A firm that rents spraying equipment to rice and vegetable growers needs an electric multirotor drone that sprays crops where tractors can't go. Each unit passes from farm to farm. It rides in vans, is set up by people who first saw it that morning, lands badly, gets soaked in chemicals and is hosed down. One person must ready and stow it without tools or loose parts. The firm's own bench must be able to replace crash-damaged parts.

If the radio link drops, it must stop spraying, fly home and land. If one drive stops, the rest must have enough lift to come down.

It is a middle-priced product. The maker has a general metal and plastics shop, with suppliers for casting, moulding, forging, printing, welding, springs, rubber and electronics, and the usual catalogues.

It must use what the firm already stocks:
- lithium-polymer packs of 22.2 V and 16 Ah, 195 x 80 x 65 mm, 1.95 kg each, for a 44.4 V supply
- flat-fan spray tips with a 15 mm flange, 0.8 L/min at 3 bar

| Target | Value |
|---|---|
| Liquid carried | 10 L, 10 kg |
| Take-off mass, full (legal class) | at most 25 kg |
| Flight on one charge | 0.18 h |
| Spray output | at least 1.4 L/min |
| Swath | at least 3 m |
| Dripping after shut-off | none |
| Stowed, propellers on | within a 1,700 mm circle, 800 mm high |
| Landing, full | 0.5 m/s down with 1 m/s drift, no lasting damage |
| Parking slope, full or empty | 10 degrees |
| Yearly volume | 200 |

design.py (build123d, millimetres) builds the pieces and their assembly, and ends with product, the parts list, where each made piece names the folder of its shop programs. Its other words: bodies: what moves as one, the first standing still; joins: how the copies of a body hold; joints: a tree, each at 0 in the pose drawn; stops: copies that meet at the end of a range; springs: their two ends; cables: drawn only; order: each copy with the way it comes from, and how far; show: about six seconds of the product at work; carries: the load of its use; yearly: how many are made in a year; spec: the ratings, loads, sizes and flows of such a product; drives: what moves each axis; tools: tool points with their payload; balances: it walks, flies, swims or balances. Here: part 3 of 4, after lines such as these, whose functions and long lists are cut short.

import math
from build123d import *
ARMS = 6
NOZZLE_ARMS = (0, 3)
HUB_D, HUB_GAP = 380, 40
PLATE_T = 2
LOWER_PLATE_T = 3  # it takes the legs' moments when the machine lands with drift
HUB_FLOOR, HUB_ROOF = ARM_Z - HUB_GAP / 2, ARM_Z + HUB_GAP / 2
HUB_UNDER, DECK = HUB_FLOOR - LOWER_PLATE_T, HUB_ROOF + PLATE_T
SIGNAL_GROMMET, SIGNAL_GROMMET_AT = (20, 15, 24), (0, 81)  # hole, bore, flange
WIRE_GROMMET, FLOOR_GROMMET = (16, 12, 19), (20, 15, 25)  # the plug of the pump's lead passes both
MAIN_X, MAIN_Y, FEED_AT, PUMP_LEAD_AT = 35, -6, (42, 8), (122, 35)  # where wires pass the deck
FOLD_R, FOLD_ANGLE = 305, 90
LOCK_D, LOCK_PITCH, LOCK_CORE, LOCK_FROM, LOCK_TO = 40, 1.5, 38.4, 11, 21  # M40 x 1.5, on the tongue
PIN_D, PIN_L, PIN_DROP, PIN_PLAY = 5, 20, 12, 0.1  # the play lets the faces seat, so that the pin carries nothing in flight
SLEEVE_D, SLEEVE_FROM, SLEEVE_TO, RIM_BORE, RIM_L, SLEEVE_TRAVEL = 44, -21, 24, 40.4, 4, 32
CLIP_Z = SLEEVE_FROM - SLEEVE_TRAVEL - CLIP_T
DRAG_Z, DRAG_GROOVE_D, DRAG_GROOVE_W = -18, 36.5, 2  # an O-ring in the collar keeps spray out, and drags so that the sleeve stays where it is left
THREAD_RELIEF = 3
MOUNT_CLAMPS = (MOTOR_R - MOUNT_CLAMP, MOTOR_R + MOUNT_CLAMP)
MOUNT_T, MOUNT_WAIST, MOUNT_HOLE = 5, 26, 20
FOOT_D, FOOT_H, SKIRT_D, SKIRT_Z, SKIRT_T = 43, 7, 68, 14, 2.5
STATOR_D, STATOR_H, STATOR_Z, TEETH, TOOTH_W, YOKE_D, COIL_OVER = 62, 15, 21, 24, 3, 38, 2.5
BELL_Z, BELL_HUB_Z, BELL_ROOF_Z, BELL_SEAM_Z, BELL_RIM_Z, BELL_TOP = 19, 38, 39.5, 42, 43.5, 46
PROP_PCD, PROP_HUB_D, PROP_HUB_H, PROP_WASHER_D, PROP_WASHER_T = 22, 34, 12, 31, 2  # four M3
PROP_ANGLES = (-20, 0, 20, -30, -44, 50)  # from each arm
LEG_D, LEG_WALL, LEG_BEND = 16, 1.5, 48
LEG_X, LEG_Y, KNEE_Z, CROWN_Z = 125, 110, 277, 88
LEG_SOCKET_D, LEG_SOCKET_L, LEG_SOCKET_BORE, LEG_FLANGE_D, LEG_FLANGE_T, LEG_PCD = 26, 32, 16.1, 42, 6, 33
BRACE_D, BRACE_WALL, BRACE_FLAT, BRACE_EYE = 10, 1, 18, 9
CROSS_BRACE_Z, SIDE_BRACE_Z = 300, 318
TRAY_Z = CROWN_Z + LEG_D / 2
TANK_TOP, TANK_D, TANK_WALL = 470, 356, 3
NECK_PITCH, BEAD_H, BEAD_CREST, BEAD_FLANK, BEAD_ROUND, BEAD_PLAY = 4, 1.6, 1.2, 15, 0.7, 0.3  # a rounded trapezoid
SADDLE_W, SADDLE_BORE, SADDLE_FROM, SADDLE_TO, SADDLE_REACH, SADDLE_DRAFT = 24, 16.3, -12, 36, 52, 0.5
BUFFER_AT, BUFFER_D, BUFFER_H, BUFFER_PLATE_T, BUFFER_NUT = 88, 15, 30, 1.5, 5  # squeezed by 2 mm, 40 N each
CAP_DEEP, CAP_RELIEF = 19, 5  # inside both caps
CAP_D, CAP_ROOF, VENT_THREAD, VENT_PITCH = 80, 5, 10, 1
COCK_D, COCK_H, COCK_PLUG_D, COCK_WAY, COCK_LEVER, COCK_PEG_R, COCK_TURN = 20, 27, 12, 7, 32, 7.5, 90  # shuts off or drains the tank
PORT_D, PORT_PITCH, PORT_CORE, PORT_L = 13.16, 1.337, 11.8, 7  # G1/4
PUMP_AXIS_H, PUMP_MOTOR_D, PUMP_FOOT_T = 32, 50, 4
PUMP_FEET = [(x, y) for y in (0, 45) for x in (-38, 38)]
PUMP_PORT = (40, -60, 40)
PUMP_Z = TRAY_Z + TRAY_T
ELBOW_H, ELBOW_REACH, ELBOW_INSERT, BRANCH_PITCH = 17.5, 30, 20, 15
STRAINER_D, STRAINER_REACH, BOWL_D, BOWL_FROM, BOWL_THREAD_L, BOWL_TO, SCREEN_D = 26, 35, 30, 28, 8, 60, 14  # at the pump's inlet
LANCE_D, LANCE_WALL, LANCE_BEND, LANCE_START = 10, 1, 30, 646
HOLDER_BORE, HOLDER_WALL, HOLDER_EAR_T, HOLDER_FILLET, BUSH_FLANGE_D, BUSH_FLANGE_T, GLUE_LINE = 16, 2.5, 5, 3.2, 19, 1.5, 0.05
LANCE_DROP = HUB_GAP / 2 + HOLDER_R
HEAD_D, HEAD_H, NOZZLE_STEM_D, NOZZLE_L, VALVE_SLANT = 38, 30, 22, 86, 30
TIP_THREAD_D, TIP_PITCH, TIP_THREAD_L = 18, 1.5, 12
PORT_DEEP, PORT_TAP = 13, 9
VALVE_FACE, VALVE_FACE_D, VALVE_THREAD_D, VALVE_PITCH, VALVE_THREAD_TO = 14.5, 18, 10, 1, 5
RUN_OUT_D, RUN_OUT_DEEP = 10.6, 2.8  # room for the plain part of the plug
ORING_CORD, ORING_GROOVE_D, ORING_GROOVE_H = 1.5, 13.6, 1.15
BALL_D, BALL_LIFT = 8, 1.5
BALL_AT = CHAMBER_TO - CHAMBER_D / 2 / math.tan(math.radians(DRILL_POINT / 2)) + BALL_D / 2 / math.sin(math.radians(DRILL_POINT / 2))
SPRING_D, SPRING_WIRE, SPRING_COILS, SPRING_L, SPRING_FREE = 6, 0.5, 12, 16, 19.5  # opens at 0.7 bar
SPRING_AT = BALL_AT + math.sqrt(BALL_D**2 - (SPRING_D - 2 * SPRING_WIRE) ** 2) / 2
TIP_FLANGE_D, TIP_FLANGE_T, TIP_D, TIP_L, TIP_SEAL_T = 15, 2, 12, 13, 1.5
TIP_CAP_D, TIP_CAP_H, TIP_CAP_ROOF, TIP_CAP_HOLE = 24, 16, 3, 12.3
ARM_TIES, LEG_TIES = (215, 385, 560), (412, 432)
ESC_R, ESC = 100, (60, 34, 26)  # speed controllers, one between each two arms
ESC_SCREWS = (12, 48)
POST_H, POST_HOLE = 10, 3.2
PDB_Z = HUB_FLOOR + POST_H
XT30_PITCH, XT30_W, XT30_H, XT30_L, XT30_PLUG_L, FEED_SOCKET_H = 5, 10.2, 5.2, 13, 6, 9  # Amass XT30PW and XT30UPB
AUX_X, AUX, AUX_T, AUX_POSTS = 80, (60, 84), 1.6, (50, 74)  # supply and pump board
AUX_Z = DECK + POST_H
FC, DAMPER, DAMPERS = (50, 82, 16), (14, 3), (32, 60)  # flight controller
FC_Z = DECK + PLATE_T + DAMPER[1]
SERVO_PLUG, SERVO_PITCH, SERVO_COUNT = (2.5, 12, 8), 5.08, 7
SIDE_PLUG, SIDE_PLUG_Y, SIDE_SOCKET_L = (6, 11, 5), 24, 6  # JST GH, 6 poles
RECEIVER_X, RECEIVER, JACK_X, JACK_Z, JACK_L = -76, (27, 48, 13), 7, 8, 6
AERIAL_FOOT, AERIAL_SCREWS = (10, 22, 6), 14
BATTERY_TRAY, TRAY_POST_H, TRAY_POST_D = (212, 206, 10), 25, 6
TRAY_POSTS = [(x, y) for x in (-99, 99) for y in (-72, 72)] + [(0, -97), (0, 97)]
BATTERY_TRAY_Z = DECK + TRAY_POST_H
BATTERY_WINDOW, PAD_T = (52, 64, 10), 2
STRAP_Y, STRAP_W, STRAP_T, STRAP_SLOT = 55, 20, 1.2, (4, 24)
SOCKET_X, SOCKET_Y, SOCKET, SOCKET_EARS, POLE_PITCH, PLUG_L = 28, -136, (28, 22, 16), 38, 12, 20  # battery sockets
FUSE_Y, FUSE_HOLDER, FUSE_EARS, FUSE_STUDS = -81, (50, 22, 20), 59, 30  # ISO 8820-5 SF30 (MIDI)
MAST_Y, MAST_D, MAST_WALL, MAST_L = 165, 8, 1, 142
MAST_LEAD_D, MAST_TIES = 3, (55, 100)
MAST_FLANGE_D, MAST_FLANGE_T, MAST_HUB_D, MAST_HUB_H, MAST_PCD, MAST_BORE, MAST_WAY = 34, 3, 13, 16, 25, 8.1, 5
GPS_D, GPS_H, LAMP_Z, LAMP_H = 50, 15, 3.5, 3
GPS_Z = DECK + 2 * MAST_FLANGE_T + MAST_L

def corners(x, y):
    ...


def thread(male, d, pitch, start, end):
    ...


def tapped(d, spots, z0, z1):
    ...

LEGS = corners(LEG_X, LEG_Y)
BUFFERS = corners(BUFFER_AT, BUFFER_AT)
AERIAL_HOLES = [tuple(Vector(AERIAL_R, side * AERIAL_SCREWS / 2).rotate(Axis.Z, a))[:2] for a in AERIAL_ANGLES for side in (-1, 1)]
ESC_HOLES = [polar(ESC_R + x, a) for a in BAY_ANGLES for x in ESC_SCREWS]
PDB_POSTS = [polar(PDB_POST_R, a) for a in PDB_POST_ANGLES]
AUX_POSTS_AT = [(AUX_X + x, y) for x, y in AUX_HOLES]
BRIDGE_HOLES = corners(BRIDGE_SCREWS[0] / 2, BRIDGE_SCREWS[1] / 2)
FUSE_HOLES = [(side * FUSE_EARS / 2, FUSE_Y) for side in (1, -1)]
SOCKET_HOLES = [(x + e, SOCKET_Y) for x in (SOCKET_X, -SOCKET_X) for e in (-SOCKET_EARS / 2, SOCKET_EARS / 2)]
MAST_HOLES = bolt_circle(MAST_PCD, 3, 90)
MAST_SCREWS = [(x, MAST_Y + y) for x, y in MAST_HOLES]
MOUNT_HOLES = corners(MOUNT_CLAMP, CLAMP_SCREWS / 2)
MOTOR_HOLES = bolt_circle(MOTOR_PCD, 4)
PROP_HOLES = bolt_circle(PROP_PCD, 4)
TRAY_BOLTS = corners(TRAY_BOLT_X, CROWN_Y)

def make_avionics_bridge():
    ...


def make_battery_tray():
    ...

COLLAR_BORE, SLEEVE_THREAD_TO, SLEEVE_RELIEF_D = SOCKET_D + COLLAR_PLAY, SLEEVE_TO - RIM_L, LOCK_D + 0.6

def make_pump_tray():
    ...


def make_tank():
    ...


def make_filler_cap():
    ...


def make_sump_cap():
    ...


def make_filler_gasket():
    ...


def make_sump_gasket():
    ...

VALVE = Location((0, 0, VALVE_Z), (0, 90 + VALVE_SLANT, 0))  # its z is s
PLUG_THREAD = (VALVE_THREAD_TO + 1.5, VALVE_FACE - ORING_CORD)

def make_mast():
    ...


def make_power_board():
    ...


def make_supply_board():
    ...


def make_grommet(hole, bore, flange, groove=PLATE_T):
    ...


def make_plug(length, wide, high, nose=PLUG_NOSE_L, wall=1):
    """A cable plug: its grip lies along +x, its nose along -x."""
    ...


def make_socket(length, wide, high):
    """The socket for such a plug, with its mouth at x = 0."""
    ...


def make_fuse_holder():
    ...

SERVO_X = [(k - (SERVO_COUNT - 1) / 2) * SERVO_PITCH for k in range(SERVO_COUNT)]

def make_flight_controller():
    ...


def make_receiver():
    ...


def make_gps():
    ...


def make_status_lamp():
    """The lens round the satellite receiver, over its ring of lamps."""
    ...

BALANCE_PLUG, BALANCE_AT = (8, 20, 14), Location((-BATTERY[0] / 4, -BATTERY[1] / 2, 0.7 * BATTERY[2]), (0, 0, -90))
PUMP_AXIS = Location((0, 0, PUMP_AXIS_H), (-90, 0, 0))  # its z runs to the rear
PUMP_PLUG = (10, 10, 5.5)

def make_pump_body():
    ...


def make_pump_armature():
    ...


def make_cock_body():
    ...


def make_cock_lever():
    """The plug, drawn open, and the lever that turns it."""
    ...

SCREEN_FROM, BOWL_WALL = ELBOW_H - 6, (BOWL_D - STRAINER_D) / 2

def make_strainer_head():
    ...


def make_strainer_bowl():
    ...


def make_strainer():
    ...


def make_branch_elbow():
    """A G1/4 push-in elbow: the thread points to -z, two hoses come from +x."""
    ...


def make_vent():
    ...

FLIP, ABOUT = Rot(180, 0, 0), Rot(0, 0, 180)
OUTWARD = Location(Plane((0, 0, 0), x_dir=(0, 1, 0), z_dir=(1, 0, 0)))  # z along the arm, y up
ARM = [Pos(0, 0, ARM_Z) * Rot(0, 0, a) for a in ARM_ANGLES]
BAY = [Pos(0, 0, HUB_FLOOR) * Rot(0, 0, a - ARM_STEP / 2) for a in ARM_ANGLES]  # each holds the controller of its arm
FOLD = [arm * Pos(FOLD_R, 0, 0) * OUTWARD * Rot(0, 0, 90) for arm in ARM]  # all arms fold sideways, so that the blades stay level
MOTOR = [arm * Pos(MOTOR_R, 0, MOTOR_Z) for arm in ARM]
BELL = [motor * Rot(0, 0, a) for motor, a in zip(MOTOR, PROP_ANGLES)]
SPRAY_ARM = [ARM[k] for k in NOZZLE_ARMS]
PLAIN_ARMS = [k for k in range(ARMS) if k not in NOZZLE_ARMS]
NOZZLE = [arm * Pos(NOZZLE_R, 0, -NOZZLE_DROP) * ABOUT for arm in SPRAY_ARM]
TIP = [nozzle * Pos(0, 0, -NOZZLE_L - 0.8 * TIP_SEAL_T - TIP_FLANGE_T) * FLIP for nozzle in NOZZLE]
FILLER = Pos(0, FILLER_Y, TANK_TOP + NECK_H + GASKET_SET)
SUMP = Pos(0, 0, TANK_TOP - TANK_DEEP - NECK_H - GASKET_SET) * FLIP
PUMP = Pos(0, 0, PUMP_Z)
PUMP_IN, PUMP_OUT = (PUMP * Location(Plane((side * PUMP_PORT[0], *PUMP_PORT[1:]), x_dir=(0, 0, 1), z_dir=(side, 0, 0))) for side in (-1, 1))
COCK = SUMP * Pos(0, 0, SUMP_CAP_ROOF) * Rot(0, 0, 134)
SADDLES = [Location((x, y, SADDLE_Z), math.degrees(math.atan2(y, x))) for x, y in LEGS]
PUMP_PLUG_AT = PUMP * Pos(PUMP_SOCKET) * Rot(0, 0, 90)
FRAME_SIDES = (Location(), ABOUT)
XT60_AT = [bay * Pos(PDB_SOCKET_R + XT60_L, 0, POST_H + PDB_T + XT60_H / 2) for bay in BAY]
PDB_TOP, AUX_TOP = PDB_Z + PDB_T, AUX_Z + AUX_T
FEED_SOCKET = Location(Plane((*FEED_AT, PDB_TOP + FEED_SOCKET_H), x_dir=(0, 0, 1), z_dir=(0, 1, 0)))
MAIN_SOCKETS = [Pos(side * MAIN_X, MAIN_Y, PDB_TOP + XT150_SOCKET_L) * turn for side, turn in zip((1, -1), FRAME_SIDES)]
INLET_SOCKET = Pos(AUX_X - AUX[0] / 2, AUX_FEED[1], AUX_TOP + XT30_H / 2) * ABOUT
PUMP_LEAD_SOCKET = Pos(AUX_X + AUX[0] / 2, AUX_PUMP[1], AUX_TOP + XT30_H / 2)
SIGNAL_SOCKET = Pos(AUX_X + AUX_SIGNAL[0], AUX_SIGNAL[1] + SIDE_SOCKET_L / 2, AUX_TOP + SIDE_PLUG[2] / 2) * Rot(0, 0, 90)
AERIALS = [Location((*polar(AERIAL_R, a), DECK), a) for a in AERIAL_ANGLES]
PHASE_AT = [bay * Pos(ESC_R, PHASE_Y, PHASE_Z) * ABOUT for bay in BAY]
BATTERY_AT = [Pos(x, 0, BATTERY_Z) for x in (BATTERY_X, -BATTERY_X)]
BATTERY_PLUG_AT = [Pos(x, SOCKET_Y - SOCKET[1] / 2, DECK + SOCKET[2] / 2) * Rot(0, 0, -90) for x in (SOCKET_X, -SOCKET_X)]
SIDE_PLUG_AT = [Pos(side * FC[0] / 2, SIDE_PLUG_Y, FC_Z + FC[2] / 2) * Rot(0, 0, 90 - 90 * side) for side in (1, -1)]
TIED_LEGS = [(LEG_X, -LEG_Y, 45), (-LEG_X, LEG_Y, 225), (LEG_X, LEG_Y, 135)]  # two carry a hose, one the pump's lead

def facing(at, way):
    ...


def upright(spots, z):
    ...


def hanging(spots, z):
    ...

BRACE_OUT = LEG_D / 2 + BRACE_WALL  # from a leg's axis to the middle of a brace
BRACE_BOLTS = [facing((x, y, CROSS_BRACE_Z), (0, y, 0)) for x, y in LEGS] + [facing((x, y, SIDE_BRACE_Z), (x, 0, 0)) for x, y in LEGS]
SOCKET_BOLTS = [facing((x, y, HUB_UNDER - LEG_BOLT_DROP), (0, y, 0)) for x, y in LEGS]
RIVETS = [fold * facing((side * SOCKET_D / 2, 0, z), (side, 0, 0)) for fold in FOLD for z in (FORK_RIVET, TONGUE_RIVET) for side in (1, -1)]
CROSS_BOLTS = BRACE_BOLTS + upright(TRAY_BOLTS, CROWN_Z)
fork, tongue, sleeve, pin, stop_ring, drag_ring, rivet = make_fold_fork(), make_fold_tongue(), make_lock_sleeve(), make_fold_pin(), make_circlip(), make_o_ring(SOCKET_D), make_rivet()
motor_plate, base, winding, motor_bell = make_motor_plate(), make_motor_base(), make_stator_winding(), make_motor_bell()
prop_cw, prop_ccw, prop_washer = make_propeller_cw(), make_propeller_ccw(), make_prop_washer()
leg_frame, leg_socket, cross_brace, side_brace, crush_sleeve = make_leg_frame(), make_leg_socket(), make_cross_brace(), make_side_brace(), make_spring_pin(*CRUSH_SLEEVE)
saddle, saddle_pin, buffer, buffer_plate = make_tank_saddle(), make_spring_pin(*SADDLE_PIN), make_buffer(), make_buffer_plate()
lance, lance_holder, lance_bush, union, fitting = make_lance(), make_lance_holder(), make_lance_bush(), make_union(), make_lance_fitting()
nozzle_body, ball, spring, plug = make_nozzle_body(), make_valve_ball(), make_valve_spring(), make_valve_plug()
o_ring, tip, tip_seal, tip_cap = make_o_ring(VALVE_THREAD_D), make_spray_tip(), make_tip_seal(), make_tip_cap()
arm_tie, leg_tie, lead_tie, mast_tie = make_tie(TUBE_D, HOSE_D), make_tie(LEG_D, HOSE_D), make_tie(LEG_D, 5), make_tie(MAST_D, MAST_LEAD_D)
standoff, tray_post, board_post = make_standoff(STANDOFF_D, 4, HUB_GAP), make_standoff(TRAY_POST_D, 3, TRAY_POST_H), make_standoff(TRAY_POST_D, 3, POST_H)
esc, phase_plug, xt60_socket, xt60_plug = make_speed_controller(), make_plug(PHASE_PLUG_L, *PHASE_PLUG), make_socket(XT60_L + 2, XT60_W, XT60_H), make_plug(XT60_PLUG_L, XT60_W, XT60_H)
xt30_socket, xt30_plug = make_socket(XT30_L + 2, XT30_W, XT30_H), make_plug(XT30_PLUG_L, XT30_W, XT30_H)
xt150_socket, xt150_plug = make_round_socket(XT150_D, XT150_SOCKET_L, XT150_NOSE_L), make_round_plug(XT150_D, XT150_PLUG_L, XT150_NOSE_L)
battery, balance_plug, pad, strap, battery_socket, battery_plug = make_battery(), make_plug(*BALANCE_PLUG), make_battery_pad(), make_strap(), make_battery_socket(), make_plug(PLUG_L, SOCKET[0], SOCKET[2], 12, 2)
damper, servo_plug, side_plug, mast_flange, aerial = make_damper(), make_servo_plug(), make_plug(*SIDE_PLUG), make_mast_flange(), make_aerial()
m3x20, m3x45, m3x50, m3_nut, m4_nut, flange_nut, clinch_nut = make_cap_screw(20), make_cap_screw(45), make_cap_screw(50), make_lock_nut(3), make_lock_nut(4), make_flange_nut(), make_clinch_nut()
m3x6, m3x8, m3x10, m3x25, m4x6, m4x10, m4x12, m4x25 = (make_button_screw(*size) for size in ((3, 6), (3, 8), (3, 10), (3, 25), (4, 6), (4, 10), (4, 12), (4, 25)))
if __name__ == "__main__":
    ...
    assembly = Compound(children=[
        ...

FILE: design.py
        *[fold * sleeve for fold in FOLD],  # Lock sleeve
        *[fold * Pos(0, 0, CLIP_Z) * Rot(0, 0, 90) * stop_ring for fold in FOLD],  # Stop ring
        *[fold * Pos(0, 0, DRAG_Z) * drag_ring for fold in FOLD],  # Sleeve O-ring
        *[at * rivet for at in RIVETS],  # Blind rivet
        *[motor * Pos(0, 0, -MOUNT_T) * motor_plate for motor in MOTOR],  # Motor plate
        *[MOTOR[k] * at * m3x45 for k in PLAIN_ARMS for at in hanging(MOUNT_HOLES, -MOUNT_T - HUB_GAP)],  # Mount screw
        *[MOTOR[k] * at * m3x50 for k in NOZZLE_ARMS for at in hanging(MOUNT_HOLES, -MOUNT_T - HUB_GAP - HOLDER_EAR_T)],  # Lance screw
        *[motor * at * m4x12 for motor in MOTOR for at in hanging(MOTOR_HOLES, -MOUNT_T)],  # Motor screw
        *[motor * base for motor in MOTOR],  # Motor base
        *[motor * Pos(0, 0, STATOR_Z) * winding for motor in MOTOR],  # Stator winding
        *[bell * motor_bell for bell in BELL],  # Motor bell
        *[bell * Pos(0, 0, BELL_TOP) * prop_cw for bell in BELL[0::2]],  # Propeller CW
        *[bell * Pos(0, 0, BELL_TOP) * prop_ccw for bell in BELL[1::2]],  # Propeller CCW
        *[bell * Pos(0, 0, BELL_TOP + PROP_HUB_H) * prop_washer for bell in BELL],  # Propeller washer
        *[bell * at * m3x20 for bell in BELL for at in upright(PROP_HOLES, BELL_TOP + PROP_HUB_H + PROP_WASHER_T)],  # Propeller screw
        *[Pos(x, y, HUB_UNDER) * FRAME_SIDES[y > 0] * leg_socket for x, y in LEGS],  # Leg socket
        *[side * leg_frame for side in FRAME_SIDES],  # Leg frame
        *[side * Pos(0, -LEG_Y - BRACE_OUT, CROSS_BRACE_Z) * Rot(90, 0, 0) * cross_brace for side in FRAME_SIDES],  # Cross brace
        *[side * Pos(LEG_X + BRACE_OUT, 0, SIDE_BRACE_Z) * OUTWARD * side_brace for side in FRAME_SIDES],  # Side brace
        *[at * Pos(0, 0, LEG_SOCKET_D / 2) * m4x25 for at in SOCKET_BOLTS],  # Leg screw
        *[at * Pos(0, 0, LEG_D / 2) * crush_sleeve for at in CROSS_BOLTS],  # Crush sleeve
        *[at * m3x25 for at in [bolt * Pos(0, 0, BRACE_OUT + BRACE_WALL) for bolt in BRACE_BOLTS] + upright(TRAY_BOLTS, PUMP_Z)],  # Brace screw
        *[at * Pos(0, 0, -LEG_D / 2) * FLIP * flange_nut for at in CROSS_BOLTS],  # Flange nut
        *[at * m4_nut for at in hanging(PUMP_FEET, TRAY_Z)],  # Large nut
        Pos(0, 0, TRAY_Z) * make_pump_tray(),  # Pump tray-1
        PUMP * make_pump_body(),  # Pump body-1
        PUMP * PUMP_AXIS * make_pump_armature(),  # Pump armature-1
        PUMP_PLUG_AT * make_plug(*PUMP_PLUG),  # Pump plug-1
        *[at * m4x12 for at in upright(PUMP_FEET, PUMP_Z + PUMP_FOOT_T)],  # Pump screw
        PUMP_IN * make_strainer_head(),  # Strainer head-1
        PUMP_IN * Pos(0, 0, SCREEN_FROM) * make_strainer(),  # Strainer-1
        PUMP_IN * make_strainer_bowl(),  # Strainer bowl-1
        PUMP_OUT * make_branch_elbow(),  # Branch elbow-1
        Pos(0, 0, TANK_TOP) * make_tank(),  # Tank-1
        *[at * saddle for at in SADDLES],  # Tank saddle
        *[at * facing((0, SADDLE_W / 2, 0), (0, 1, 0)) * saddle_pin for at in SADDLES],  # Saddle pin
        *[at * buffer for at in upright(BUFFERS, HUB_UNDER)],  # Tank buffer
        *[at * buffer_plate for at in upright(BUFFERS, HUB_UNDER)],  # Buffer plate
        *[at * m4x6 for at in upright(BUFFERS, HUB_FLOOR)],  # Buffer screw
        FILLER * make_filler_cap(),  # Filler cap-1
        FILLER * make_filler_gasket(),  # Filler gasket-1
        FILLER * Pos(0, 0, CAP_ROOF) * make_vent(),  # Breather-1
        SUMP * make_sump_cap(),  # Sump cap-1
        SUMP * make_sump_gasket(),  # Sump gasket-1
        COCK * make_cock_body(),  # Sump cock-1
        COCK * make_cock_lever(),  # Cock lever-1
        *[arm * Pos(r, 0, -LANCE_DROP) * OUTWARD * lance_holder for arm in SPRAY_ARM for r in MOUNT_CLAMPS],  # Lance holder
        *[arm * Pos(r, 0, -LANCE_DROP) * OUTWARD * lance_bush for arm in SPRAY_ARM for r in MOUNT_CLAMPS],  # Lance bush
        *[arm * Pos(LANCE_START, 0, -LANCE_DROP) * lance for arm in SPRAY_ARM],  # Lance
        *[arm * Pos(LANCE_START, 0, -LANCE_DROP) * OUTWARD * union for arm in SPRAY_ARM],  # Hose union
        *[nozzle * fitting for nozzle in NOZZLE],  # Lance fitting
        *[nozzle * nozzle_body for nozzle in NOZZLE],  # Nozzle body
        *[nozzle * VALVE * Pos(0, 0, BALL_AT) * ball for nozzle in NOZZLE],  # Valve ball
        *[nozzle * VALVE * Pos(0, 0, SPRING_AT) * spring for nozzle in NOZZLE],  # Valve spring
        *[nozzle * VALVE * Pos(0, 0, VALVE_FACE - ORING_GROOVE_H / 2) * o_ring for nozzle in NOZZLE],  # Valve O-ring
        *[nozzle * VALVE * plug for nozzle in NOZZLE],  # Valve plug
        *[at * Pos(0, 0, -TIP_FLANGE_T) * tip_seal for at in TIP],  # Tip seal
        *[at * tip for at in TIP],  # Spray tip
        *[at * tip_cap for at in TIP],  # Tip cap
        *[arm * Pos(r, 0, 0) * OUTWARD * arm_tie for arm in SPRAY_ARM for r in ARM_TIES],  # Arm tie
        *[Pos(x, y, z) * Rot(0, 0, a) * leg_tie for x, y, a in TIED_LEGS[:2] for z in LEG_TIES],  # Leg tie
        *[Pos(x, y, z) * Rot(0, 0, a) * lead_tie for x, y, a in TIED_LEGS[2:] for z in LEG_TIES],  # Lead tie
        *[bay * Pos(ESC_R, 0, 0) * esc for bay in BAY],  # Speed controller
        *[at * phase_plug for at in PHASE_AT],  # Phase plug
        *[at * board_post for at in upright(PDB_POSTS, HUB_FLOOR) + upright(AUX_POSTS_AT, DECK)],  # Board post
        *[at * m3x8 for at in hanging(ESC_HOLES + PDB_POSTS, HUB_UNDER)],  # Floor screw
        *[at * m3x6 for at in upright(PDB_POSTS, PDB_TOP) + hanging(AUX_POSTS_AT, HUB_ROOF) + upright(AUX_POSTS_AT, AUX_TOP) + hanging(AERIAL_HOLES, HUB_ROOF)],  # Board screw
        Pos(0, 0, PDB_Z) * make_power_board(),  # Power board-1
        *[at * xt60_socket for at in XT60_AT],  # Power socket
        *[at * xt60_plug for at in XT60_AT],  # Power plug
        *[at * xt150_socket for at in MAIN_SOCKETS],  # Main socket
        *[at * xt150_plug for at in MAIN_SOCKETS],  # Main plug
        FEED_SOCKET * make_socket(FEED_SOCKET_H, XT30_W, XT30_H),  # Feed socket-1
        Pos(AUX_X, 0, AUX_Z) * make_supply_board(),  # Supply board-1
        INLET_SOCKET * xt30_socket,  # Inlet socket-1
        PUMP_LEAD_SOCKET * xt30_socket,  # Pump socket-1
        SIGNAL_SOCKET * make_socket(SIDE_SOCKET_L, *SIDE_PLUG[1:]),  # Signal socket-1
        *[at * xt30_plug for at in (FEED_SOCKET, INLET_SOCKET, PUMP_LEAD_SOCKET)],  # Feed plug
        Pos(*PUMP_LEAD_AT, DECK) * make_grommet(*WIRE_GROMMET),  # Wire grommet-1
        Pos(*PUMP_LEAD_AT, HUB_FLOOR) * make_grommet(*FLOOR_GROMMET, LOWER_PLATE_T),  # Floor grommet-1
        Pos(*SIGNAL_GROMMET_AT, DECK) * make_grommet(*SIGNAL_GROMMET),  # Signal grommet-1
        *[at * clinch_nut for at in upright(BRIDGE_HOLES + FUSE_HOLES, HUB_ROOF)],  # Clinch nut
        Pos(0, 0, DECK) * make_avionics_bridge(),  # Avionics bridge-1
        Pos(0, FUSE_Y, DECK) * make_fuse_holder(),  # Main fuse-1
        *[at * m3x8 for at in upright(BRIDGE_HOLES, DECK + PLATE_T) + upright(FUSE_HOLES, DECK + 3)],  # Bridge screw
        *[at * damper for at in upright(corners(DAMPERS[0] / 2, DAMPERS[1] / 2), DECK + PLATE_T)],  # Damper
        Pos(0, 0, FC_Z) * make_flight_controller(),  # Flight controller-1
        *[Pos(x, FC[1] / 2, FC_Z + FC[2] / 2) * servo_plug for x in SERVO_X],  # Signal plug
        *[at * side_plug for at in (*SIDE_PLUG_AT, SIGNAL_SOCKET)],  # Side plug
        Pos(RECEIVER_X, 0, DECK) * make_receiver(),  # Radio receiver-1
        *[at * aerial for at in AERIALS],  # Aerial
        *[at * mast_flange for at in (Pos(0, MAST_Y, DECK), Pos(0, MAST_Y, GPS_Z) * FLIP)],  # Mast flange
        Pos(0, MAST_Y, DECK + MAST_FLANGE_T) * make_mast(),  # Mast-1
        Pos(0, MAST_Y, GPS_Z) * make_gps(),  # Satellite receiver-1
        Pos(0, MAST_Y, GPS_Z + LAMP_Z) * make_status_lamp(),  # Status lamp-1
        *[Pos(0, MAST_Y, DECK + z) * mast_tie for z in MAST_TIES],  # Mast tie
        *[Pos(x, SOCKET_Y, DECK) * battery_socket for x in (SOCKET_X, -SOCKET_X)],  # Battery socket
        *[at * m3x10 for at in upright(SOCKET_HOLES + MAST_SCREWS, DECK + MAST_FLANGE_T)],  # Deck screw
        *[at * tray_post for at in upright(TRAY_POSTS, DECK)],  # Tray post
        *[at * m3x8 for at in hanging(TRAY_POSTS, HUB_ROOF) + upright(TRAY_POSTS, BATTERY_TRAY_Z + PLATE_T) + hanging([(x, MAST_Y - y) for x, y in MAST_HOLES], GPS_Z - MAST_FLANGE_T)],  # Tray screw
        Pos(0, 0, BATTERY_TRAY_Z) * make_battery_tray(),  # Battery tray-1
        *[at * Pos(0, 0, -PAD_T) * pad for at in BATTERY_AT],  # Battery pad
        *[at * battery for at in BATTERY_AT],  # Battery
        *[at * BALANCE_AT * balance_plug for at in BATTERY_AT],  # Balance plug
        *[at * Pos(0, y, 0) * strap for at in BATTERY_AT for y in (-STRAP_Y, STRAP_Y)],  # Battery strap
        *[at * battery_plug for at in BATTERY_PLUG_AT],  # Battery plug
    ])


# ---- The product
def names(piece, *numbers):
    return [f"{piece}-{n}" for group in numbers for n in ([group] if isinstance(group, int) else group)]


def run(first, count):
    return range(first, first + count)


def nth(piece, k, each=1):
    """The copies of a piece that belong to set k (from 0), where each set has so many."""
    return names(piece, run(k * each + 1, each))


def spot(place, x=0, y=0, z=0):
    return [round(v, 3) for v in (place * Pos(x, y, z)).position]


def aim(place, x, y, z):
    return [round(v, 5) for v in ((place * Pos(x, y, z)).position - place.position).normalized()]


def made(folder, material, finish, **more):
    return {"folder": folder, "material": material, "finish": finish, **more}


def bought(name, material, finish, grams, **more):
    return {"bought": name, "material": material, "finish": finish, "grams": grams, **more}


def standard(name):
    return {"bought": name, "material": "stainless steel 304", "finish": "stainless steel"}


def on_axis(male, d, pitch, z0, z1, x=0, y=0):
    return thread(male, d, pitch, (x, y, z0), (x, y, z1))


ALU, ACETAL, EPDM = "aluminium 6061-T6", "acetal (POM)", "rubber EPDM"
BLACK, SILVER, ORANGE = "black anodised", "anodised aluminium", "#f08c14 plastic"
MOTOR_UNIT = "brushless outrunner motor 6215, 140 KV, 44.4 V, 21 A, 33 A peak, balanced, with sealed bearings"
PUMP_UNIT = "DC motor 44.4 V 48 W with diaphragm pump head, 3.2 L/min, with a built-in bypass valve set to 3.7 bar, G1/4 ports"
COCK_UNIT = "angle shut-off cock G1/4 with O-ring, 12 mm push-in outlet, acetal, 10 bar, with a friction-held lever"
STRAINER_UNIT = "angle line strainer G1/4 with O-ring, 12 mm push-in inlet, 80 mesh, with a screwed clear bowl"
BUFFER_UNIT = "rubber buffer 15 x 30, M4 female thread at one end, 55 Shore A"
GPS_UNIT = "satellite receiver with compass, status lamp and buzzer, 5 V 1 W"
PACK = "lithium-polymer battery 6S 22.2 V 16 Ah 15C, with balance lead, protection and thermistor"
PORT = [on_axis(True, PORT_D, PORT_PITCH, 0, -PORT_L)]
PIECES = {
    "Lower plate": made("lower_plate", ALU, BLACK),
    "Upper plate": made("upper_plate", ALU, BLACK),
    "Battery tray": made("battery_tray", ALU, BLACK),
    "Battery pad": made("battery_pad", "foam", "black foam"),
    "Avionics bridge": made("avionics_bridge", ALU, BLACK),
    "Root clamp": made("root_clamp", ALU, SILVER),
    "Arm clamp": made("arm_clamp", ALU, SILVER),
    "Lance holder": made("lance_holder", ALU, SILVER),
    "Inner tube": made("inner_tube", ALU, BLACK),
    "Outer tube": made("outer_tube", ALU, BLACK),
    "Fold fork": made("fold_fork", "aluminium 7075-T6", BLACK),
    "Fold tongue": made("fold_tongue", "aluminium 7075-T6", BLACK, threads=[on_axis(True, LOCK_D, LOCK_PITCH, LOCK_TO, LOCK_FROM)]),
    "Lock sleeve": made("lock_sleeve", ALU, BLACK, threads=[on_axis(False, LOCK_D, LOCK_PITCH, SLEEVE_THREAD_TO, LOCK_FROM)]),
    "Motor plate": made("motor_plate", ALU, SILVER),
    "Propeller washer": made("propeller_washer", ALU, BLACK),
    "Leg socket": made("leg_socket", ALU, BLACK),
    "Leg frame": made("leg_frame", ALU, SILVER),
    "Cross brace": made("cross_brace", "aluminium 6061-T4", SILVER),
    "Side brace": made("side_brace", "aluminium 6061-T4", SILVER),
    "Pump tray": made("pump_tray", "aluminium 5052-H32", SILVER),
    "Tank": made("tank", "HDPE", ORANGE),
    "Tank saddle": made("tank_saddle", "PA6-GF30", "white plastic"),
    "Filler cap": made("filler_cap", "PP", "#f0782a plastic"),
    "Filler gasket": made("filler_gasket", EPDM, "black rubber"),
    "Sump cap": made("sump_cap", ACETAL, "black plastic"),
    "Sump gasket": made("sump_gasket", EPDM, "black rubber"),
    "Lance": made("lance", "stainless steel 304", "stainless steel"),
    "Nozzle body": made("nozzle_body", ACETAL, "black plastic", threads=[on_axis(True, TIP_THREAD_D, TIP_PITCH, -NOZZLE_L, TIP_THREAD_L - THREAD_RELIEF - NOZZLE_L), thread(False, VALVE_THREAD_D, VALVE_PITCH, spot(VALVE, z=VALVE_FACE - RUN_OUT_DEEP), spot(VALVE, z=VALVE_THREAD_TO))]),
    "Valve plug": made("valve_plug", ACETAL, "black plastic", threads=[on_axis(True, VALVE_THREAD_D, VALVE_PITCH, *PLUG_THREAD)]),
    "Valve spring": made("valve_spring", "stainless steel 304", "stainless steel"),
    "Tip cap": made("tip_cap", ACETAL, "#2f7a3c plastic", threads=[on_axis(False, TIP_THREAD_D, TIP_PITCH, TIP_CAP_ROOF - TIP_CAP_H, -THREAD_RELIEF)]),
    "Mast": made("mast", ALU, BLACK),
    "Mast flange": made("mast_flange", ALU, BLACK),
    "Power board": made("power_board", "FR4", "black"),  # both boards are varnished after soldering, all but their sockets
    "Supply board": made("supply_board", "FR4", "green"),
    "Motor base": bought(MOTOR_UNIT, "aluminium", SILVER, 160, threads=tapped(4, MOTOR_HOLES, 0, FOOT_H)),
    "Stator winding": bought(MOTOR_UNIT, "copper", "copper", 60),
    "Motor bell": bought(MOTOR_UNIT, "aluminium", BLACK, 130, threads=tapped(3, PROP_HOLES, BELL_TOP, BELL_HUB_Z)),
    "Stop ring": bought("shaft circlip DIN 471 34 x 1.5, groove 32.3 x 1.6, stainless", "stainless spring steel 301", "stainless steel", 3.8),
    "Sleeve O-ring": {"bought": "ORING 34x1.5", "material": "rubber FKM", "finish": "black rubber"},
    "Propeller CW": bought("propeller 24 x 7.2 inch, clockwise, carbon on a foam core", "carbon fibre", "#26282a plastic", 72),
    "Propeller CCW": bought("propeller 24 x 7.2 inch, anticlockwise, carbon on a foam core", "carbon fibre", "#26282a plastic", 72),
    "Fold pin": bought("dowel pin ISO 8734, 5 m6 x 20, hardened stainless C1", "stainless steel 420", "stainless steel", 3),

    "Clamp pin": bought("slotted spring pin ISO 8752 3 x 10, heavy duty, stainless", "stainless spring steel 301", "stainless steel", 0.3, flexible=True),
    "Saddle pin": bought("slotted spring pin ISO 13337 4 x 24, light duty, stainless", "stainless spring steel 301", "stainless steel", 1, flexible=True),
    "Crush sleeve": bought("slotted spring pin ISO 13337 4.5 x 16, light duty, stainless", "stainless spring steel 301", "stainless steel", 0.8, flexible=True),
    "Flange nut": bought("flanged lock nut M3 with nylon insert, stainless", "stainless steel 304", "stainless steel", 0.7, threads=tapped(3, [(0, 0)], 0, 4)),
    "Clinch nut": bought("self-clinching nut M3 for sheet from 1.4, stainless", "stainless steel 304", "stainless steel", 0.4, threads=tapped(3, [(0, 0)], 1.4, -1.5)),
    "Blind rivet": bought("blind rivet ISO 15977, 3.2 x 6, aluminium with a steel mandrel", "aluminium AlMg3.5", "aluminium", 0.4, set=True),
    "Tank buffer": bought(BUFFER_UNIT, "rubber NR", "black rubber", 5.5),
    "Buffer plate": bought(BUFFER_UNIT, "steel", "zinc steel", 3, threads=tapped(4, [(0, 0)], 0, -BUFFER_NUT)),
    "Lance bush": bought("flanged vibration bush, groove 16 x 8, bore 10, silicone of 40 Shore A", "silicone", "black rubber", 1.8, flexible=True),
    "Hub standoff": bought("aluminium round spacer M4 x 40, threaded, outside 8", "aluminium", "aluminium", 4.3, threads=tapped(4, [(0, 0)], 0, HUB_GAP)),
    "Tray post": bought("aluminium round spacer M3 x 25, threaded, outside 6", "aluminium", "aluminium", 1.5, threads=tapped(3, [(0, 0)], 0, TRAY_POST_H)),
    "Board post": bought("aluminium round spacer M3 x 10, threaded, outside 6", "aluminium", "aluminium", 0.6, threads=tapped(3, [(0, 0)], 0, POST_H)),
    "Tube bush": bought("rubber cable bush for 30 x 1 tube, bore 12", EPDM, "black rubber", 3, flexible=True),
    "Wire grommet": bought("rubber cable grommet, groove 16 x 2, bore 12", "rubber", "black rubber", 1.4, flexible=True),
    "Floor grommet": bought("rubber grommet for a 20 mm hole, 20 x 15, 3 mm panel", "rubber", "black rubber", 2.2, flexible=True),
    "Signal grommet": bought("rubber cable grommet, groove 20 x 2, bore 15", "rubber", "black rubber", 2, flexible=True),
    "Arm tie": bought("cable tie 3.6 x 200, nylon, 180 N", "pa66", "black nylon", 0.6, flexible=True),
    "Leg tie": bought("cable tie 3.6 x 140, nylon, 180 N", "pa66", "natural white nylon", 0.4, flexible=True),
    "Mast tie": bought("cable tie 3.6 x 100, nylon, 180 N", "pa66", "black nylon", 0.3, flexible=True),
    "Lead tie": bought("cable tie 3.6 x 140, nylon, 180 N, round a lead", "pa66", "natural white nylon", 0.4, flexible=True),
    "Pump body": bought(PUMP_UNIT, "PA6-GF30", "black plastic", 390, threads=[thread(False, PORT_D, PORT_PITCH, (side * PUMP_PORT[0], *PUMP_PORT[1:]), (side * (PUMP_PORT[0] - PORT_TAP), *PUMP_PORT[1:])) for side in (-1, 1)]),
    "Pump armature": bought(PUMP_UNIT, "steel", "steel", 130),
    "Pump plug": bought("sealed keyed plug, 2 poles, 10 A", "PA6", "black plastic", 2),
    "Sump cock": bought(COCK_UNIT, ACETAL, "black plastic", 17, threads=PORT),
    "Cock lever": bought(COCK_UNIT, ACETAL, "black plastic", 5),
    "Branch elbow": bought("push-in branch elbow G1/4 with O-ring, two 8 mm tubes, acetal, 10 bar", ACETAL, "black plastic", 18, threads=PORT),
    "Lance fitting": bought("compression fitting G1/4 with O-ring, 10 mm tube, straight, stainless, 10 bar", "stainless steel 316", "stainless steel", 22, threads=PORT),
    "Hose union": bought("reducing union, 10 mm compression end and 8 mm push-in end, stainless, 10 bar", "stainless steel 316", "stainless steel", 34),
    "Strainer head": bought(STRAINER_UNIT, "PP", "black plastic", 18, threads=PORT + [on_axis(True, STRAINER_D, 1.5, BOWL_FROM + BOWL_THREAD_L, BOWL_FROM)]),
    "Strainer": bought(STRAINER_UNIT, "PP", "blue plastic", 3),
    "Strainer bowl": bought(STRAINER_UNIT, "PA12", "clear", 9, threads=[on_axis(False, STRAINER_D, 1.5, BOWL_FROM, BOWL_FROM + BOWL_THREAD_L)]),
    "Breather": bought("tank vent M10 x 1 with seal, lets air in from 5 mbar, 10 L/min, and no liquid out", "PP", "white plastic", 1.5, threads=[on_axis(True, VENT_THREAD, VENT_PITCH, 0, -CAP_ROOF)]),
    "Valve ball": bought("ground valve ball 8 mm, FKM of 80 Shore A", "rubber FKM", "black rubber", 0.5),  # soft, so that it seals over tool marks and grit
    "Valve O-ring": {"bought": "ORING 10x1.5", "material": "rubber FKM", "finish": "black rubber"},
    "Spray tip": bought("flat-fan spray tip 110-02, 0.8 L/min at 3 bar", ACETAL, "#9cc43c plastic", 1.5),
    "Tip seal": bought("flat seal 15 x 7 x 1.5 for a spray tip", EPDM, "black rubber", 0.3),
    "Speed controller": bought("brushless speed controller 6S to 12S, 60 A, with its current limit set to 33 A, sealed, with heat sink", "aluminium", BLACK, 72, threads=tapped(3, [(x, 0) for x in ESC_SCREWS], 0, 6)),
    "Phase plug": bought("keyed motor plug, 3 poles, 60 A", "PA6", "yellow plastic", 5),
    "Motor plug": bought("MT60 keyed round plug, 3 poles, 30 A, 60 A peak", "PA6", "yellow plastic", 4),
    "Motor socket": bought("MT60 keyed round cable socket, 3 poles, 30 A, 60 A peak", "PA6", "yellow plastic", 4),
    "Main fuse": bought("covered holder with a bolt-down MIDI fuse, 200 A, 58 V", "PA6", "black plastic", 38),
    "Power socket": bought("XT60PW-F board socket, 60 A", "brass", "yellow plastic", 4),
    "Power plug": bought("XT60 keyed plug, 60 A", "PA6", "yellow plastic", 4),
    "Feed socket": bought("XT30UPB-F board socket, 15 A", "brass", "yellow plastic", 1),
    "Main socket": bought("XT150 socket, one pole, soldered upright, in a housing keyed for its pole, 150 A, 250 A peak", "brass", "black plastic", 6),
    "Main plug": bought("XT150 plug, one pole, in a housing keyed for its pole, 150 A, 250 A peak", "PA6", "black plastic", 7),
    "Inlet socket": bought("XT30PW-M board socket, 15 A", "brass", "yellow plastic", 1.5),
    "Pump socket": bought("XT30PW-F board socket, 15 A", "brass", "yellow plastic", 1.5),
    "Signal socket": bought("JST GH board socket, 6 poles, 1.25 pitch, 1 A", "brass", "white plastic", 0.3),
    "Feed plug": bought("XT30 keyed plug, 15 A", "PA6", "yellow plastic", 1),
    "Flight controller": bought("flight controller 5 V 2.5 W, with two supply inputs, inertial sensor, barometer and a fail-safe that returns and lands", "ABS", "dark grey plastic", 40),
    "Damper": bought("self-adhesive gel foam damper 14 x 14 x 4", "foam", "grey foam", 0.4),
    "Signal plug": bought("keyed servo plug, 3 poles, 2.54 pitch", "PA6", "black plastic", 0.4),
    "Side plug": bought("keyed signal plug, 6 poles, 1.25 pitch", "PA6", "white plastic", 0.3),
    "Radio receiver": bought("two-way radio receiver 2.4 GHz, 5 V 0.5 W, with two aerial jacks, reports a lost link", "ABS", "black plastic", 16),
    "Aerial": bought("sleeve dipole aerial 2.4 GHz, 80 long, on a slanted foot, with a coaxial lead and MMCX plug", "TPE", "black plastic", 7, threads=tapped(3, [(0, side * AERIAL_SCREWS / 2) for side in (-1, 1)], 0, AERIAL_FOOT[2] - 1)),
    "Satellite receiver": bought(GPS_UNIT, "ABS", "#3c4038 plastic", 33, threads=tapped(3, [(x, -y) for x, y in MAST_HOLES], 0, 7)),
    "Status lamp": bought(GPS_UNIT, "PC", "clear", 1),
    "Battery": bought(PACK, "lithium-polymer cells", "#2b2830 plastic", 1950),
    "Balance plug": bought(PACK, "PA6", "white plastic", 2),
    "Battery strap": bought("hook-and-loop battery strap 20 x 400", "fabric", "black fabric", 8, flexible=True),
    "Battery socket": bought("keyed anti-spark panel socket, 2 poles of 8 mm, 150 A, 300 A peak", "PA6", "#d8b8a0 plastic", 22),
    "Battery plug": bought("keyed anti-spark plug, 2 poles of 8 mm, 150 A, 300 A peak", "PA6", "#d8b8a0 plastic", 20),
    # Screws without a lock nut go in with medium thread locker, which no join names
    "Clamp screw": standard("ISO4762 M3x50"),
    "Mount screw": standard("ISO4762 M3x45"),
    "Lance screw": standard("ISO4762 M3x50"),
    "Propeller screw": standard("ISO4762 M3x20"),
    "Board screw": standard("ISO7380 M3x6"),
    "Floor screw": standard("ISO7380 M3x8"),
    "Tray screw": standard("ISO7380 M3x8"),
    "Bridge screw": standard("ISO7380 M3x8"),
    "Brace screw": standard("ISO7380 M3x25"),
    "Deck screw": standard("ISO7380 M3x10"),
    "Frame screw": standard("ISO7380 M4x10"),
    "Motor screw": standard("ISO7380 M4x12"),
    "Pump screw": standard("ISO7380 M4x12"),
    "Leg screw": standard("ISO7380 M4x25"),
    "Buffer screw": standard("ISO7380 M4x6"),
    "Small nut": standard("ISO10511 M3"),
    "Large nut": standard("ISO10511 M4"),
}

UP, DOWN, WORLD = [0, 0, 1], [0, 0, -1], Location()
UNSCREW_TURNS = 6  # then the sleeve is off the tongue's thread, and slides
CAP_TURNS = 360 * CAP_DEEP / NECK_PITCH
bodies = {"frame": ["Lower plate-1"], "pump rotor": ["Pump armature-1"], "filler cap": ["Filler cap-1", "Filler gasket-1", "Breather-1"], "cock": ["Cock lever-1"]}
joints = [
    {"name": "pump", "type": "hinge", "on": "frame", "moves": "pump rotor", "at": spot(PUMP * PUMP_AXIS), "axis": [0, 1, 0]},
    {"name": "filler cap", "type": "screw", "on": "frame", "moves": "filler cap", "at": spot(FILLER), "axis": UP, "pitch": NECK_PITCH, "range": [0, CAP_TURNS], "comes_out": True, "holds_by": ["Filler gasket-1", "Tank-1"]},
    {"name": "cock", "type": "hinge", "on": "frame", "moves": "cock", "at": spot(COCK, z=ELBOW_H), "axis": DOWN, "range": [0, COCK_TURN], "holds_by": ["Cock lever-1", "Sump cock-1"]},
]
drives = [{"joint": "pump", "by": ["Pump body-1", "Pump armature-1"], "rated": 0.1, "peak": 0.25, "speed": 18000}]  # at 1.1 and 2.7 A
stops = [{"joint": "cock", "at": angle, "between": ["Cock lever-1", "Sump cock-1"]} for angle in (0, COCK_TURN)]
joins, springs, arm_steps, motor_steps, lance_steps, prop_steps = [], [], [], [], [], []


def put(copies, way=UP, travel=30):
    return {"put": [copies] if isinstance(copies, str) else copies, "from": way, "travel": travel}


def screwed(cap, place, way):
    return {**put(cap, way, CAP_DEEP + NECK_PITCH), "lead": NECK_PITCH, "at": spot(place)}


def group(name, *steps):
    return {"group": name, "steps": [{"put": [steps[0]]}, *steps[1:]]}


def join(how, host, *copies):
    joins.extend([copy, host, how] for copy in copies)


def parked(k):
    """How far a rotor turns until its blades lie across its arm, where they clear their neighbours as the arms fold."""
    return (90 - PROP_ANGLES[k]) * (1 if k % 2 else -1) % 180


for k, arm in enumerate(ARM):
    n, ahead, out, back = k + 1, (k + 1) % ARMS, aim(arm, 1, 0, 0), aim(arm, -1, 0, 0)
    clamps, pins, rivets, bushes = nth("Arm clamp", k, 2), nth("Clamp pin", k, 3), nth("Blind rivet", k, 4), nth("Tube bush", k, 2)
    mount_screws = nth("Lance screw", NOZZLE_ARMS.index(k), 4) if k in NOZZLE_ARMS else nth("Mount screw", PLAIN_ARMS.index(k), 4)
    prop = f"Propeller {'CCW' if k % 2 else 'CW'}-{k // 2 + 1}"
    bodies[f"arm {n}"] = [f"{piece}-{n}" for piece in ("Fold tongue", "Outer tube", "Motor plug", "Motor socket", "Motor plate", "Motor base", "Stator winding")] + clamps + pins[1:] + rivets[2:] + bushes[1:] + mount_screws + nth("Motor screw", k, 4)
    bodies[f"sleeve {n}"] = [f"Lock sleeve-{n}", f"Sleeve O-ring-{n}"]
    bodies[f"rotor {n}"] = [f"Motor bell-{n}", f"Propeller washer-{n}", prop] + nth("Propeller screw", k, 4)
    lock = [f"Lock sleeve-{n}", f"Fold tongue-{n}"]  # by the thread in flight, by rim and groove when folded
    joints += [
        {"name": f"sleeve {n}", "type": "turn-slide", "on": "frame", "moves": f"sleeve {n}", "at": spot(FOLD[k]), "axis": back, "range": [0, SLEEVE_TRAVEL], "holds_by": [f"Sleeve O-ring-{n}", f"Fold fork-{n}"]},
        {"name": f"fold {n}", "type": "hinge", "on": "frame", "moves": f"arm {n}", "at": spot(FOLD[k], y=-PIN_DROP), "axis": UP, "range": [0, FOLD_ANGLE], "after": {f"rotor {n}": parked(k), f"rotor {ahead + 1}": parked(ahead), f"sleeve {n}.slide": SLEEVE_TRAVEL}, "holds_by": lock},
        {"name": f"rotor {n}", "type": "hinge", "on": f"arm {n}", "moves": f"rotor {n}", "at": spot(MOTOR[k], z=STATOR_Z), "axis": UP if k % 2 else DOWN},
    ]
    drives.append({"joint": f"rotor {n}", "by": [f"Motor base-{n}", f"Motor bell-{n}"], "rated": 1.4, "peak": 2.2, "speed": 33000})  # 0.068 N m/A at 21 and 33 A; 5,500 rpm
    stops += [{"joint": f"fold {n}", "at": angle, "between": [f"Fold tongue-{n}", f"Fold fork-{n}"]} for angle in (0, FOLD_ANGLE)]
    stops += [{"joint": f"sleeve {n}.slide", "at": at, "between": [f"Lock sleeve-{n}", f"{piece}-{n}"]} for at, piece in ((0, "Fold fork"), (SLEEVE_TRAVEL, "Stop ring"))]
    join("clamp", f"Inner tube-{n}", f"Root clamp-{n}")
    join("clamp", f"Outer tube-{n}", *clamps)
    for clamp, clamp_pin_name in zip([f"Root clamp-{n}", *clamps], pins):
        join("press", clamp, clamp_pin_name)
    join("snap", f"Fold fork-{n}", f"Stop ring-{n}")
    join("snap", f"Lock sleeve-{n}", f"Sleeve O-ring-{n}")
    join("press", f"Motor plug-{n}", bushes[1], f"Motor socket-{n}")
    join("glue", f"Fold fork-{n}", f"Inner tube-{n}")
    join("glue", f"Fold tongue-{n}", f"Outer tube-{n}")
    join("press", f"Fold fork-{n}", f"Fold pin-{n}")
    join("press", f"Inner tube-{n}", bushes[0])
    join("press", f"Outer tube-{n}", bushes[1])
    join("press", f"Speed controller-{n}", f"Phase plug-{n}")
    join("solder", "Power board-1", f"Power socket-{n}")
    join("press", f"Power socket-{n}", f"Power plug-{n}")
    arm_steps += [
        group(f"sleeve {n}", f"Lock sleeve-{n}", put(f"Sleeve O-ring-{n}", back, 10)),
        group(f"tube end {n}", bushes[1], put(f"Motor plug-{n}", out, 20), put(f"Motor socket-{n}", back, 10)),
        group(f"arm {n}", f"Fold fork-{n}", put(f"Fold tongue-{n}", out), put(f"Fold pin-{n}"), put(f"@sleeve {n}", back, 95), put(f"Stop ring-{n}", back, 20), put(f"Inner tube-{n}", back, 55), put(f"Outer tube-{n}", out, 40), put(rivets[0::2], UP, 15), put(rivets[1::2], DOWN, 15),
              put(f"Root clamp-{n}", back, 110), put(clamps[0], out, 70), put(clamps[1], out), put(pins, UP, 15), put(bushes[0], back, 10), put(f"@tube end {n}", out)),
        put(f"@arm {n}", UP, 50),
    ]
    motor_steps += [
        group(f"motor {n}", f"Motor plate-{n}", put([f"{piece}-{n}" for piece in ("Motor base", "Stator winding", "Motor bell")], UP, 10), put(nth("Motor screw", k, 4), DOWN, 15)),
        put(f"@motor {n}"),
    ]
    prop_steps += [put(prop, UP, 15), put(f"Propeller washer-{n}", UP, 10), put(nth("Propeller screw", k, 4), UP, 25)]
    if k in NOZZLE_ARMS:
        j = NOZZLE_ARMS.index(k)
        m, holders, mounts, ties, valve = j + 1, nth("Lance holder", j, 2), nth("Lance bush", j, 2), nth("Arm tie", j, 3), NOZZLE[j] * VALVE
        slant = aim(valve, 0, 0, 1)
        bodies[f"arm {n}"] += [f"{piece}-{m}" for piece in ("Lance", "Hose union", "Lance fitting", "Nozzle body", "Valve spring", "Valve O-ring", "Valve plug", "Tip seal", "Spray tip", "Tip cap")] + holders + mounts + ties[1:]
        bodies[f"ball {m}"] = [f"Valve ball-{m}"]
        joints.append({"name": f"valve {m}", "type": "slide", "on": f"arm {n}", "moves": f"ball {m}", "at": spot(valve, z=BALL_AT), "axis": slant, "range": [0, BALL_LIFT], "holds_by": "load"})
        stops += [{"joint": f"valve {m}", "at": at, "between": [f"Valve ball-{m}", f"{piece}-{m}"]} for at, piece in ((0, "Nozzle body"), (BALL_LIFT, "Valve plug"))]
        springs.append({"copy": f"Valve spring-{m}", "from": [f"ball {m}", spot(valve, z=SPRING_AT)], "to": [f"arm {n}", spot(valve, z=SPRING_AT + SPRING_L)]})
        for holder, mount in zip(holders, mounts):
            join("glue", mount, holder, f"Lance-{m}")  # with silicone adhesive
            motor_steps.append(group(holder.lower(), holder, put(mount, back, 15)))
        join("crimp", f"Lance-{m}", f"Hose union-{m}", f"Lance fitting-{m}")  # by their ferrules
        join("tie", f"Inner tube-{n}", ties[0])
        join("tie", f"Outer tube-{n}", *ties[1:])
        motor_steps += [group(f"lance {m}", f"Lance-{m}", put(f"@{holders[1].lower()}", back, 90), put(f"@{holders[0].lower()}", back, 40)), put(f"@lance {m}", DOWN)]
        lance_steps += [
            group(f"nozzle {m}", f"Nozzle body-{m}", put(f"Valve ball-{m}", slant), put(f"Valve spring-{m}", slant), put(f"Valve O-ring-{m}", slant, 15), put(f"Valve plug-{m}", slant), put(f"Tip seal-{m}", DOWN, 10), put(f"Spray tip-{m}", DOWN, 10), put(f"Tip cap-{m}", DOWN), put(f"Lance fitting-{m}", UP, 15)),
            put(f"@nozzle {m}", DOWN), put(f"Hose union-{m}", back, 25), {"put": ties, "in_place": "tied"},
        ]
    motor_steps.append(put(mount_screws, DOWN, 65))

for k in range(len(LEGS)):
    leg = f"Leg frame-{2 if LEGS[k][1] > 0 else 1}"
    join("rests", f"Tank saddle-{k + 1}", "Tank-1")
    join("press", f"Saddle pin-{k + 1}", f"Tank saddle-{k + 1}", leg)
    join("press", leg, *names("Crush sleeve", k + 1, k + 5, k + 9))
join("press", "Filler cap-1", "Filler gasket-1")
join("press", "Sump cap-1", "Sump gasket-1")
join("press", "Pump body-1", "Pump plug-1")
join("solder", "Power board-1", "Feed socket-1", *nth("Main socket", 0, 2))
join("solder", "Supply board-1", "Inlet socket-1", "Pump socket-1", "Signal socket-1")
for k, socket in enumerate(("Feed socket-1", "Inlet socket-1", "Pump socket-1")):
    join("press", socket, f"Feed plug-{k + 1}")
join("press", "Signal socket-1", "Side plug-3")
join("snap", "Upper plate-1", "Wire grommet-1", "Signal grommet-1")
join("crimp", "Upper plate-1", *nth("Clinch nut", 0, 6))  # pressed in after anodising
join("snap", "Lower plate-1", "Floor grommet-1")
join("glue", "Upper plate-1", "Radio receiver-1")  # by double-sided tape, as are the dampers and the battery pads
join("glue", "Avionics bridge-1", *nth("Damper", 0, 4))
join("glue", "Flight controller-1", *nth("Damper", 0, 4))
join("press", "Flight controller-1", *nth("Signal plug", 0, SERVO_COUNT), *nth("Side plug", 0, 2))
join("glue", "Mast-1", *nth("Mast flange", 0, 2))
join("glue", "Battery tray-1", *nth("Battery pad", 0, 2))
join("tie", "Mast-1", *nth("Mast tie", 0, 2))
join("tie", "Leg frame-1", *nth("Leg tie", 0, 2))
join("tie", "Leg frame-2", *nth("Leg tie", 1, 2), *nth("Lead tie", 0, 2))
for j in range(2):
    join("tie", f"Battery-{j + 1}", *nth("Battery strap", j, 2))
    join("tie", "Battery tray-1", *nth("Battery strap", j, 2))
    join("press", f"Battery-{j + 1}", f"Balance plug-{j + 1}")
    join("press", f"Battery socket-{j + 1}", f"Battery plug-{j + 1}")
    join("press", f"Main socket-{j + 1}", f"Main plug-{j + 1}")

FRONT, REAR, RIGHT, LEFT = [0, -1, 0], [0, 1, 0], [1, 0, 0], [-1, 0, 0]


def bolted(way, *numbers):
    return put(names("Brace screw", numbers), way), put(names("Flange nut", numbers), [-v for v in way], 10)


def leg_steps(side, way, left, right):
    """One frame with its saddles, sleeves and cross brace; left and right are the numbers of its two legs."""
    return group(f"legs {side}", f"Leg frame-{side}", put(names("Tank saddle", left, right), UP, 160), *[put(f"Saddle pin-{n}", aim(SADDLES[n - 1], 0, 1, 0)) for n in (left, right)],
                 put(names("Crush sleeve", left, right), way), put(f"Crush sleeve-{left + 4}", LEFT), put(f"Crush sleeve-{right + 4}", RIGHT), put(names("Crush sleeve", left + 8, right + 8)),
                 put(f"Cross brace-{side}", way), *bolted(way, left, right))


order = [
    {"put": ["Lower plate-1"]},
    put(nth("Leg socket", 0, 4), DOWN), put(names("Frame screw", run(25, 16)), UP, 15),
    put(nth("Hub standoff", 0, 12)), put(nth("Frame screw", 0, 12), DOWN, 15), put("Floor grommet-1", UP, 10),
    *[put([f"Tank buffer-{n}", f"Buffer plate-{n}"], DOWN) for n in run(1, 4)], put(nth("Buffer screw", 0, 4), UP, 10),
    put(nth("Board post", 0, 4)), put(names("Floor screw", run(13, 4)), DOWN, 10),
    group("power board", "Power board-1", put(nth("Power socket", 0, ARMS) + nth("Main socket", 0, 2) + ["Feed socket-1"], UP, 15)),
    put("@power board"), put(nth("Board screw", 0, 4), UP, 10),
    put(nth("Speed controller", 0, ARMS), UP, 45), put(nth("Floor screw", 0, 12), DOWN, 10),
    *[step for k, bay in enumerate(BAY) for step in ({"put": [f"Power plug-{k + 1}"], "path": [[round(8 * v, 3) for v in aim(bay, 1, 0, 0)], [0, 0, 35]]}, {"put": [f"Phase plug-{k + 1}"], "path": [[round(8 * v, 3) for v in aim(bay, -1, 0, 0)], [0, 0, 35]]})],
    put("Feed plug-1", UP, 25),
    *arm_steps,
    group("mast", "Mast flange-1", put("Mast-1", UP, 20), put("Mast flange-2", UP, 20), put(["Satellite receiver-1", "Status lamp-1"], UP, 10), put(names("Tray screw", run(13, 3)), DOWN, 12)),
    group("deck", "Upper plate-1", put(nth("Clinch nut", 0, 6), DOWN, 10), put(["Wire grommet-1", "Signal grommet-1"], UP, 10), put(nth("Board post", 1, 4), UP, 10), put(nth("Board screw", 1, 4), DOWN, 10), put(nth("Tray post", 0, 6), UP, 10), put(nth("Tray screw", 0, 6), DOWN, 12), put(nth("Aerial", 0, 2), UP, 10), put(nth("Board screw", 3, 4), DOWN, 10), put(nth("Battery socket", 0, 2), UP, 10), put("@mast", UP, 10), put(nth("Deck screw", 0, 4), UP, 60), put(names("Deck screw", 5, 6, 7), UP, 15), put(names("Small nut", run(25, 7)), DOWN, 10)),
    put("@deck"), put(nth("Frame screw", 1, 12), UP, 15), put(nth("Clamp screw", 0, 24), UP, 55), put(nth("Small nut", 0, 24), DOWN, 10),
    *motor_steps,
    group("sump", "Sump cap-1", put("Sump gasket-1", UP, 20), put(["Sump cock-1", "Cock lever-1"], DOWN, 12)),
    group("tank", "Tank-1", screwed("@sump", SUMP, DOWN)),
    {"group": "fitted pump", "steps": [{"put": ["Pump body-1", "Pump armature-1"]}, put("Strainer head-1", LEFT, 12), put("Strainer-1", LEFT), put("Strainer bowl-1", LEFT), put("Branch elbow-1", RIGHT, 12)]},  # off the tray, where the fittings have room to turn
    group("pump", "Pump tray-1", put("@fitted pump"), put(nth("Pump screw", 0, 4), UP, 15), put(nth("Large nut", 0, 4), DOWN, 10), put("Pump plug-1", REAR, 10)),
    leg_steps(1, FRONT, 3, 4), leg_steps(2, REAR, 2, 1),
    group("undercarriage", "@legs 1", put("Side brace-1", RIGHT), *bolted(RIGHT, 8), put("Side brace-2", LEFT), *bolted(LEFT, 7), put("@legs 2", REAR, 60), *bolted(RIGHT, 5), *bolted(LEFT, 6),
          {"put": ["@pump"], "path": [[0, 0, 10], [0, -400, 0]]}, put(nth("Brace screw", 2, 4)), put(nth("Flange nut", 2, 4), DOWN, 10), put("@tank", UP, 260)),
    put("@undercarriage", DOWN, 60), put(names("Leg screw", 1, 2), REAR), put(names("Leg screw", 3, 4), FRONT),
    *lance_steps,
    {"put": nth("Leg tie", 0, 4) + nth("Lead tie", 0, 2) + nth("Mast tie", 0, 2), "in_place": "tied"},
    put(nth("Main plug", 0, 2)),
    group("supply board", "Supply board-1", put(["Inlet socket-1", "Pump socket-1", "Signal socket-1"], UP, 10)),
    put("@supply board"), put(nth("Board screw", 2, 4), UP, 10),
    *[{"put": [copy], "path": [[7 * v for v in way], [0, 0, 25]]} for copy, way in (("Feed plug-2", LEFT), ("Feed plug-3", RIGHT), ("Side plug-3", REAR))],
    put("Avionics bridge-1"), put("Main fuse-1"), put(nth("Bridge screw", 0, 6), UP, 40),
    put(nth("Damper", 0, 4)), put("Flight controller-1"), put("Radio receiver-1"),
    {"put": nth("Signal plug", 0, SERVO_COUNT), "path": [[0, 8, 0], [0, 0, 25]]}, {"put": ["Side plug-1"], "path": [[7, 0, 0], [0, 0, 25]]}, {"put": ["Side plug-2"], "path": [[-7, 0, 0], [0, 0, 25]]},
    put("Battery tray-1"), put(nth("Tray screw", 1, 6), UP, 12), put(nth("Battery pad", 0, 2)),
    put(["Battery-1", "Balance plug-1"], UP, 80), put(["Battery-2", "Balance plug-2"], UP, 80), {"put": nth("Battery strap", 0, 4), "in_place": "tied"},
    group("filler cap", "Filler cap-1", put("Filler gasket-1", DOWN, 25), put("Breather-1", UP, 10)), screwed("@filler cap", FILLER, UP),
    *prop_steps,
    put(nth("Battery plug", 0, 2), FRONT, 25),
]

# Supply rails, sources and loads
# 44.4 V, 70 A in hover, 200 A peak: two 6S packs (240 A) in series, through the two anti-spark plugs (the hard isolator),
#   a 200 A fuse in the link between the packs, and 8 AWG wires with XT150 plugs to the power board.
#   Rotor motors 1 to 6, 12 A in hover: each by an XT60 plug and 12 AWG pair to its 60 A controller, and three 14 AWG phase wires
#   through the arm and its fold to an MT60 plug in the tube's end. No brakes or encoders: the controllers read back EMF.
#   Full throttle is 140 x (44.4 V - 33 A x 0.15 ohm) = 5,500 rpm, where the propeller gives 80 N and takes 2.2 N m at most;
#   on fresh packs the controllers' current limit holds each motor to the same 33 A.
#   Supply board, 3 A peak: 18 AWG pair with an XT30 plug at each end. It has three branches, each behind its own fuse:
#   Pump, 44.4 V, 1.1 A, 2.7 A peak, 4 A fuse: 100 V MOSFET with a freewheel diode and a shunt; XT30 plug, 18 AWG pair down the rear right leg.
#     Its duty follows the flight controller's pulse and sets the dose. The bypass valve holds 3.7 bar at most, which after the
#     anti-drip valves leaves 3 bar at the tips, 1.6 L/min in all.
#   5 V A, 1 A, 1 A fuse: step-down converter that feeds the flight controller's first input and nothing else.
#   5 V B, 1 A, 1 A fuse: step-down converter for the pump's pulse decoder and the flight controller's second input.
#   It also compares the two packs, by a sense wire from the main fuse with a 10 kilohm resistor at the fuse's end, and reports the weaker one.
# Flight controller, 0.8 A from either input, by a six-core lead (5 V A, 5 V B, pump pulse, twice the weaker pack's voltage, two grounds). It feeds the radio
#   receiver, which has a coaxial lead to each aerial, and the satellite receiver with its lamp and buzzer, and sends a 1 to 2 ms pulse to each speed controller.
# Lost link: the pump stops and the rotors run on. The machine hovers for 3 s, then flies home by its satellite receiver and lands;
#   without a fix it comes down where it is, by its barometer. Either pack under 21 V for 2 s: the pump stops, lamp, buzzer and radio warn, and it lands at once, where it is.
# Stop: only the pilot's deliberate stop command, or touchdown, ends the motors' pulses; the controllers and the pump switch then cut their outputs.
cables = []


def cable(d, finish, *stations):
    """Each station: body, place, point and direction in that place."""
    cables.append({"d": d, "finish": finish, "through": [[body, spot(place, *at), aim(place, *way)] for body, place, at, way in stations]})


def fixed(*stations, place=WORLD):
    return [("frame", place, at, way) for at, way in stations]


RED, DARK, GREY = "red rubber", "black rubber", "grey rubber"
PHASE_TURN_AT, PHASE_TURN_R, PHASE_LOOP_R = (72.6, 22.1), 17.1, 15.5
COIL_RADII, COIL_PITCH, COIL_FROM = (3, 6, *[9] * 7, 6, 3), 50, -205  # a radius for each quarter turn: coiled in the inner tube, the wires have 50 mm of slack; the fold takes 19
BUNDLE_R, GUARD_D, GUARD_FROM, GUARD_TO = 2.1, 9, -62, 45  # a nylon spiral guard keeps them together and off the metal in the fold
UNDER_DECK, FC_PORT_Z = HUB_ROOF - 8, FC_Z + FC[2] / 2
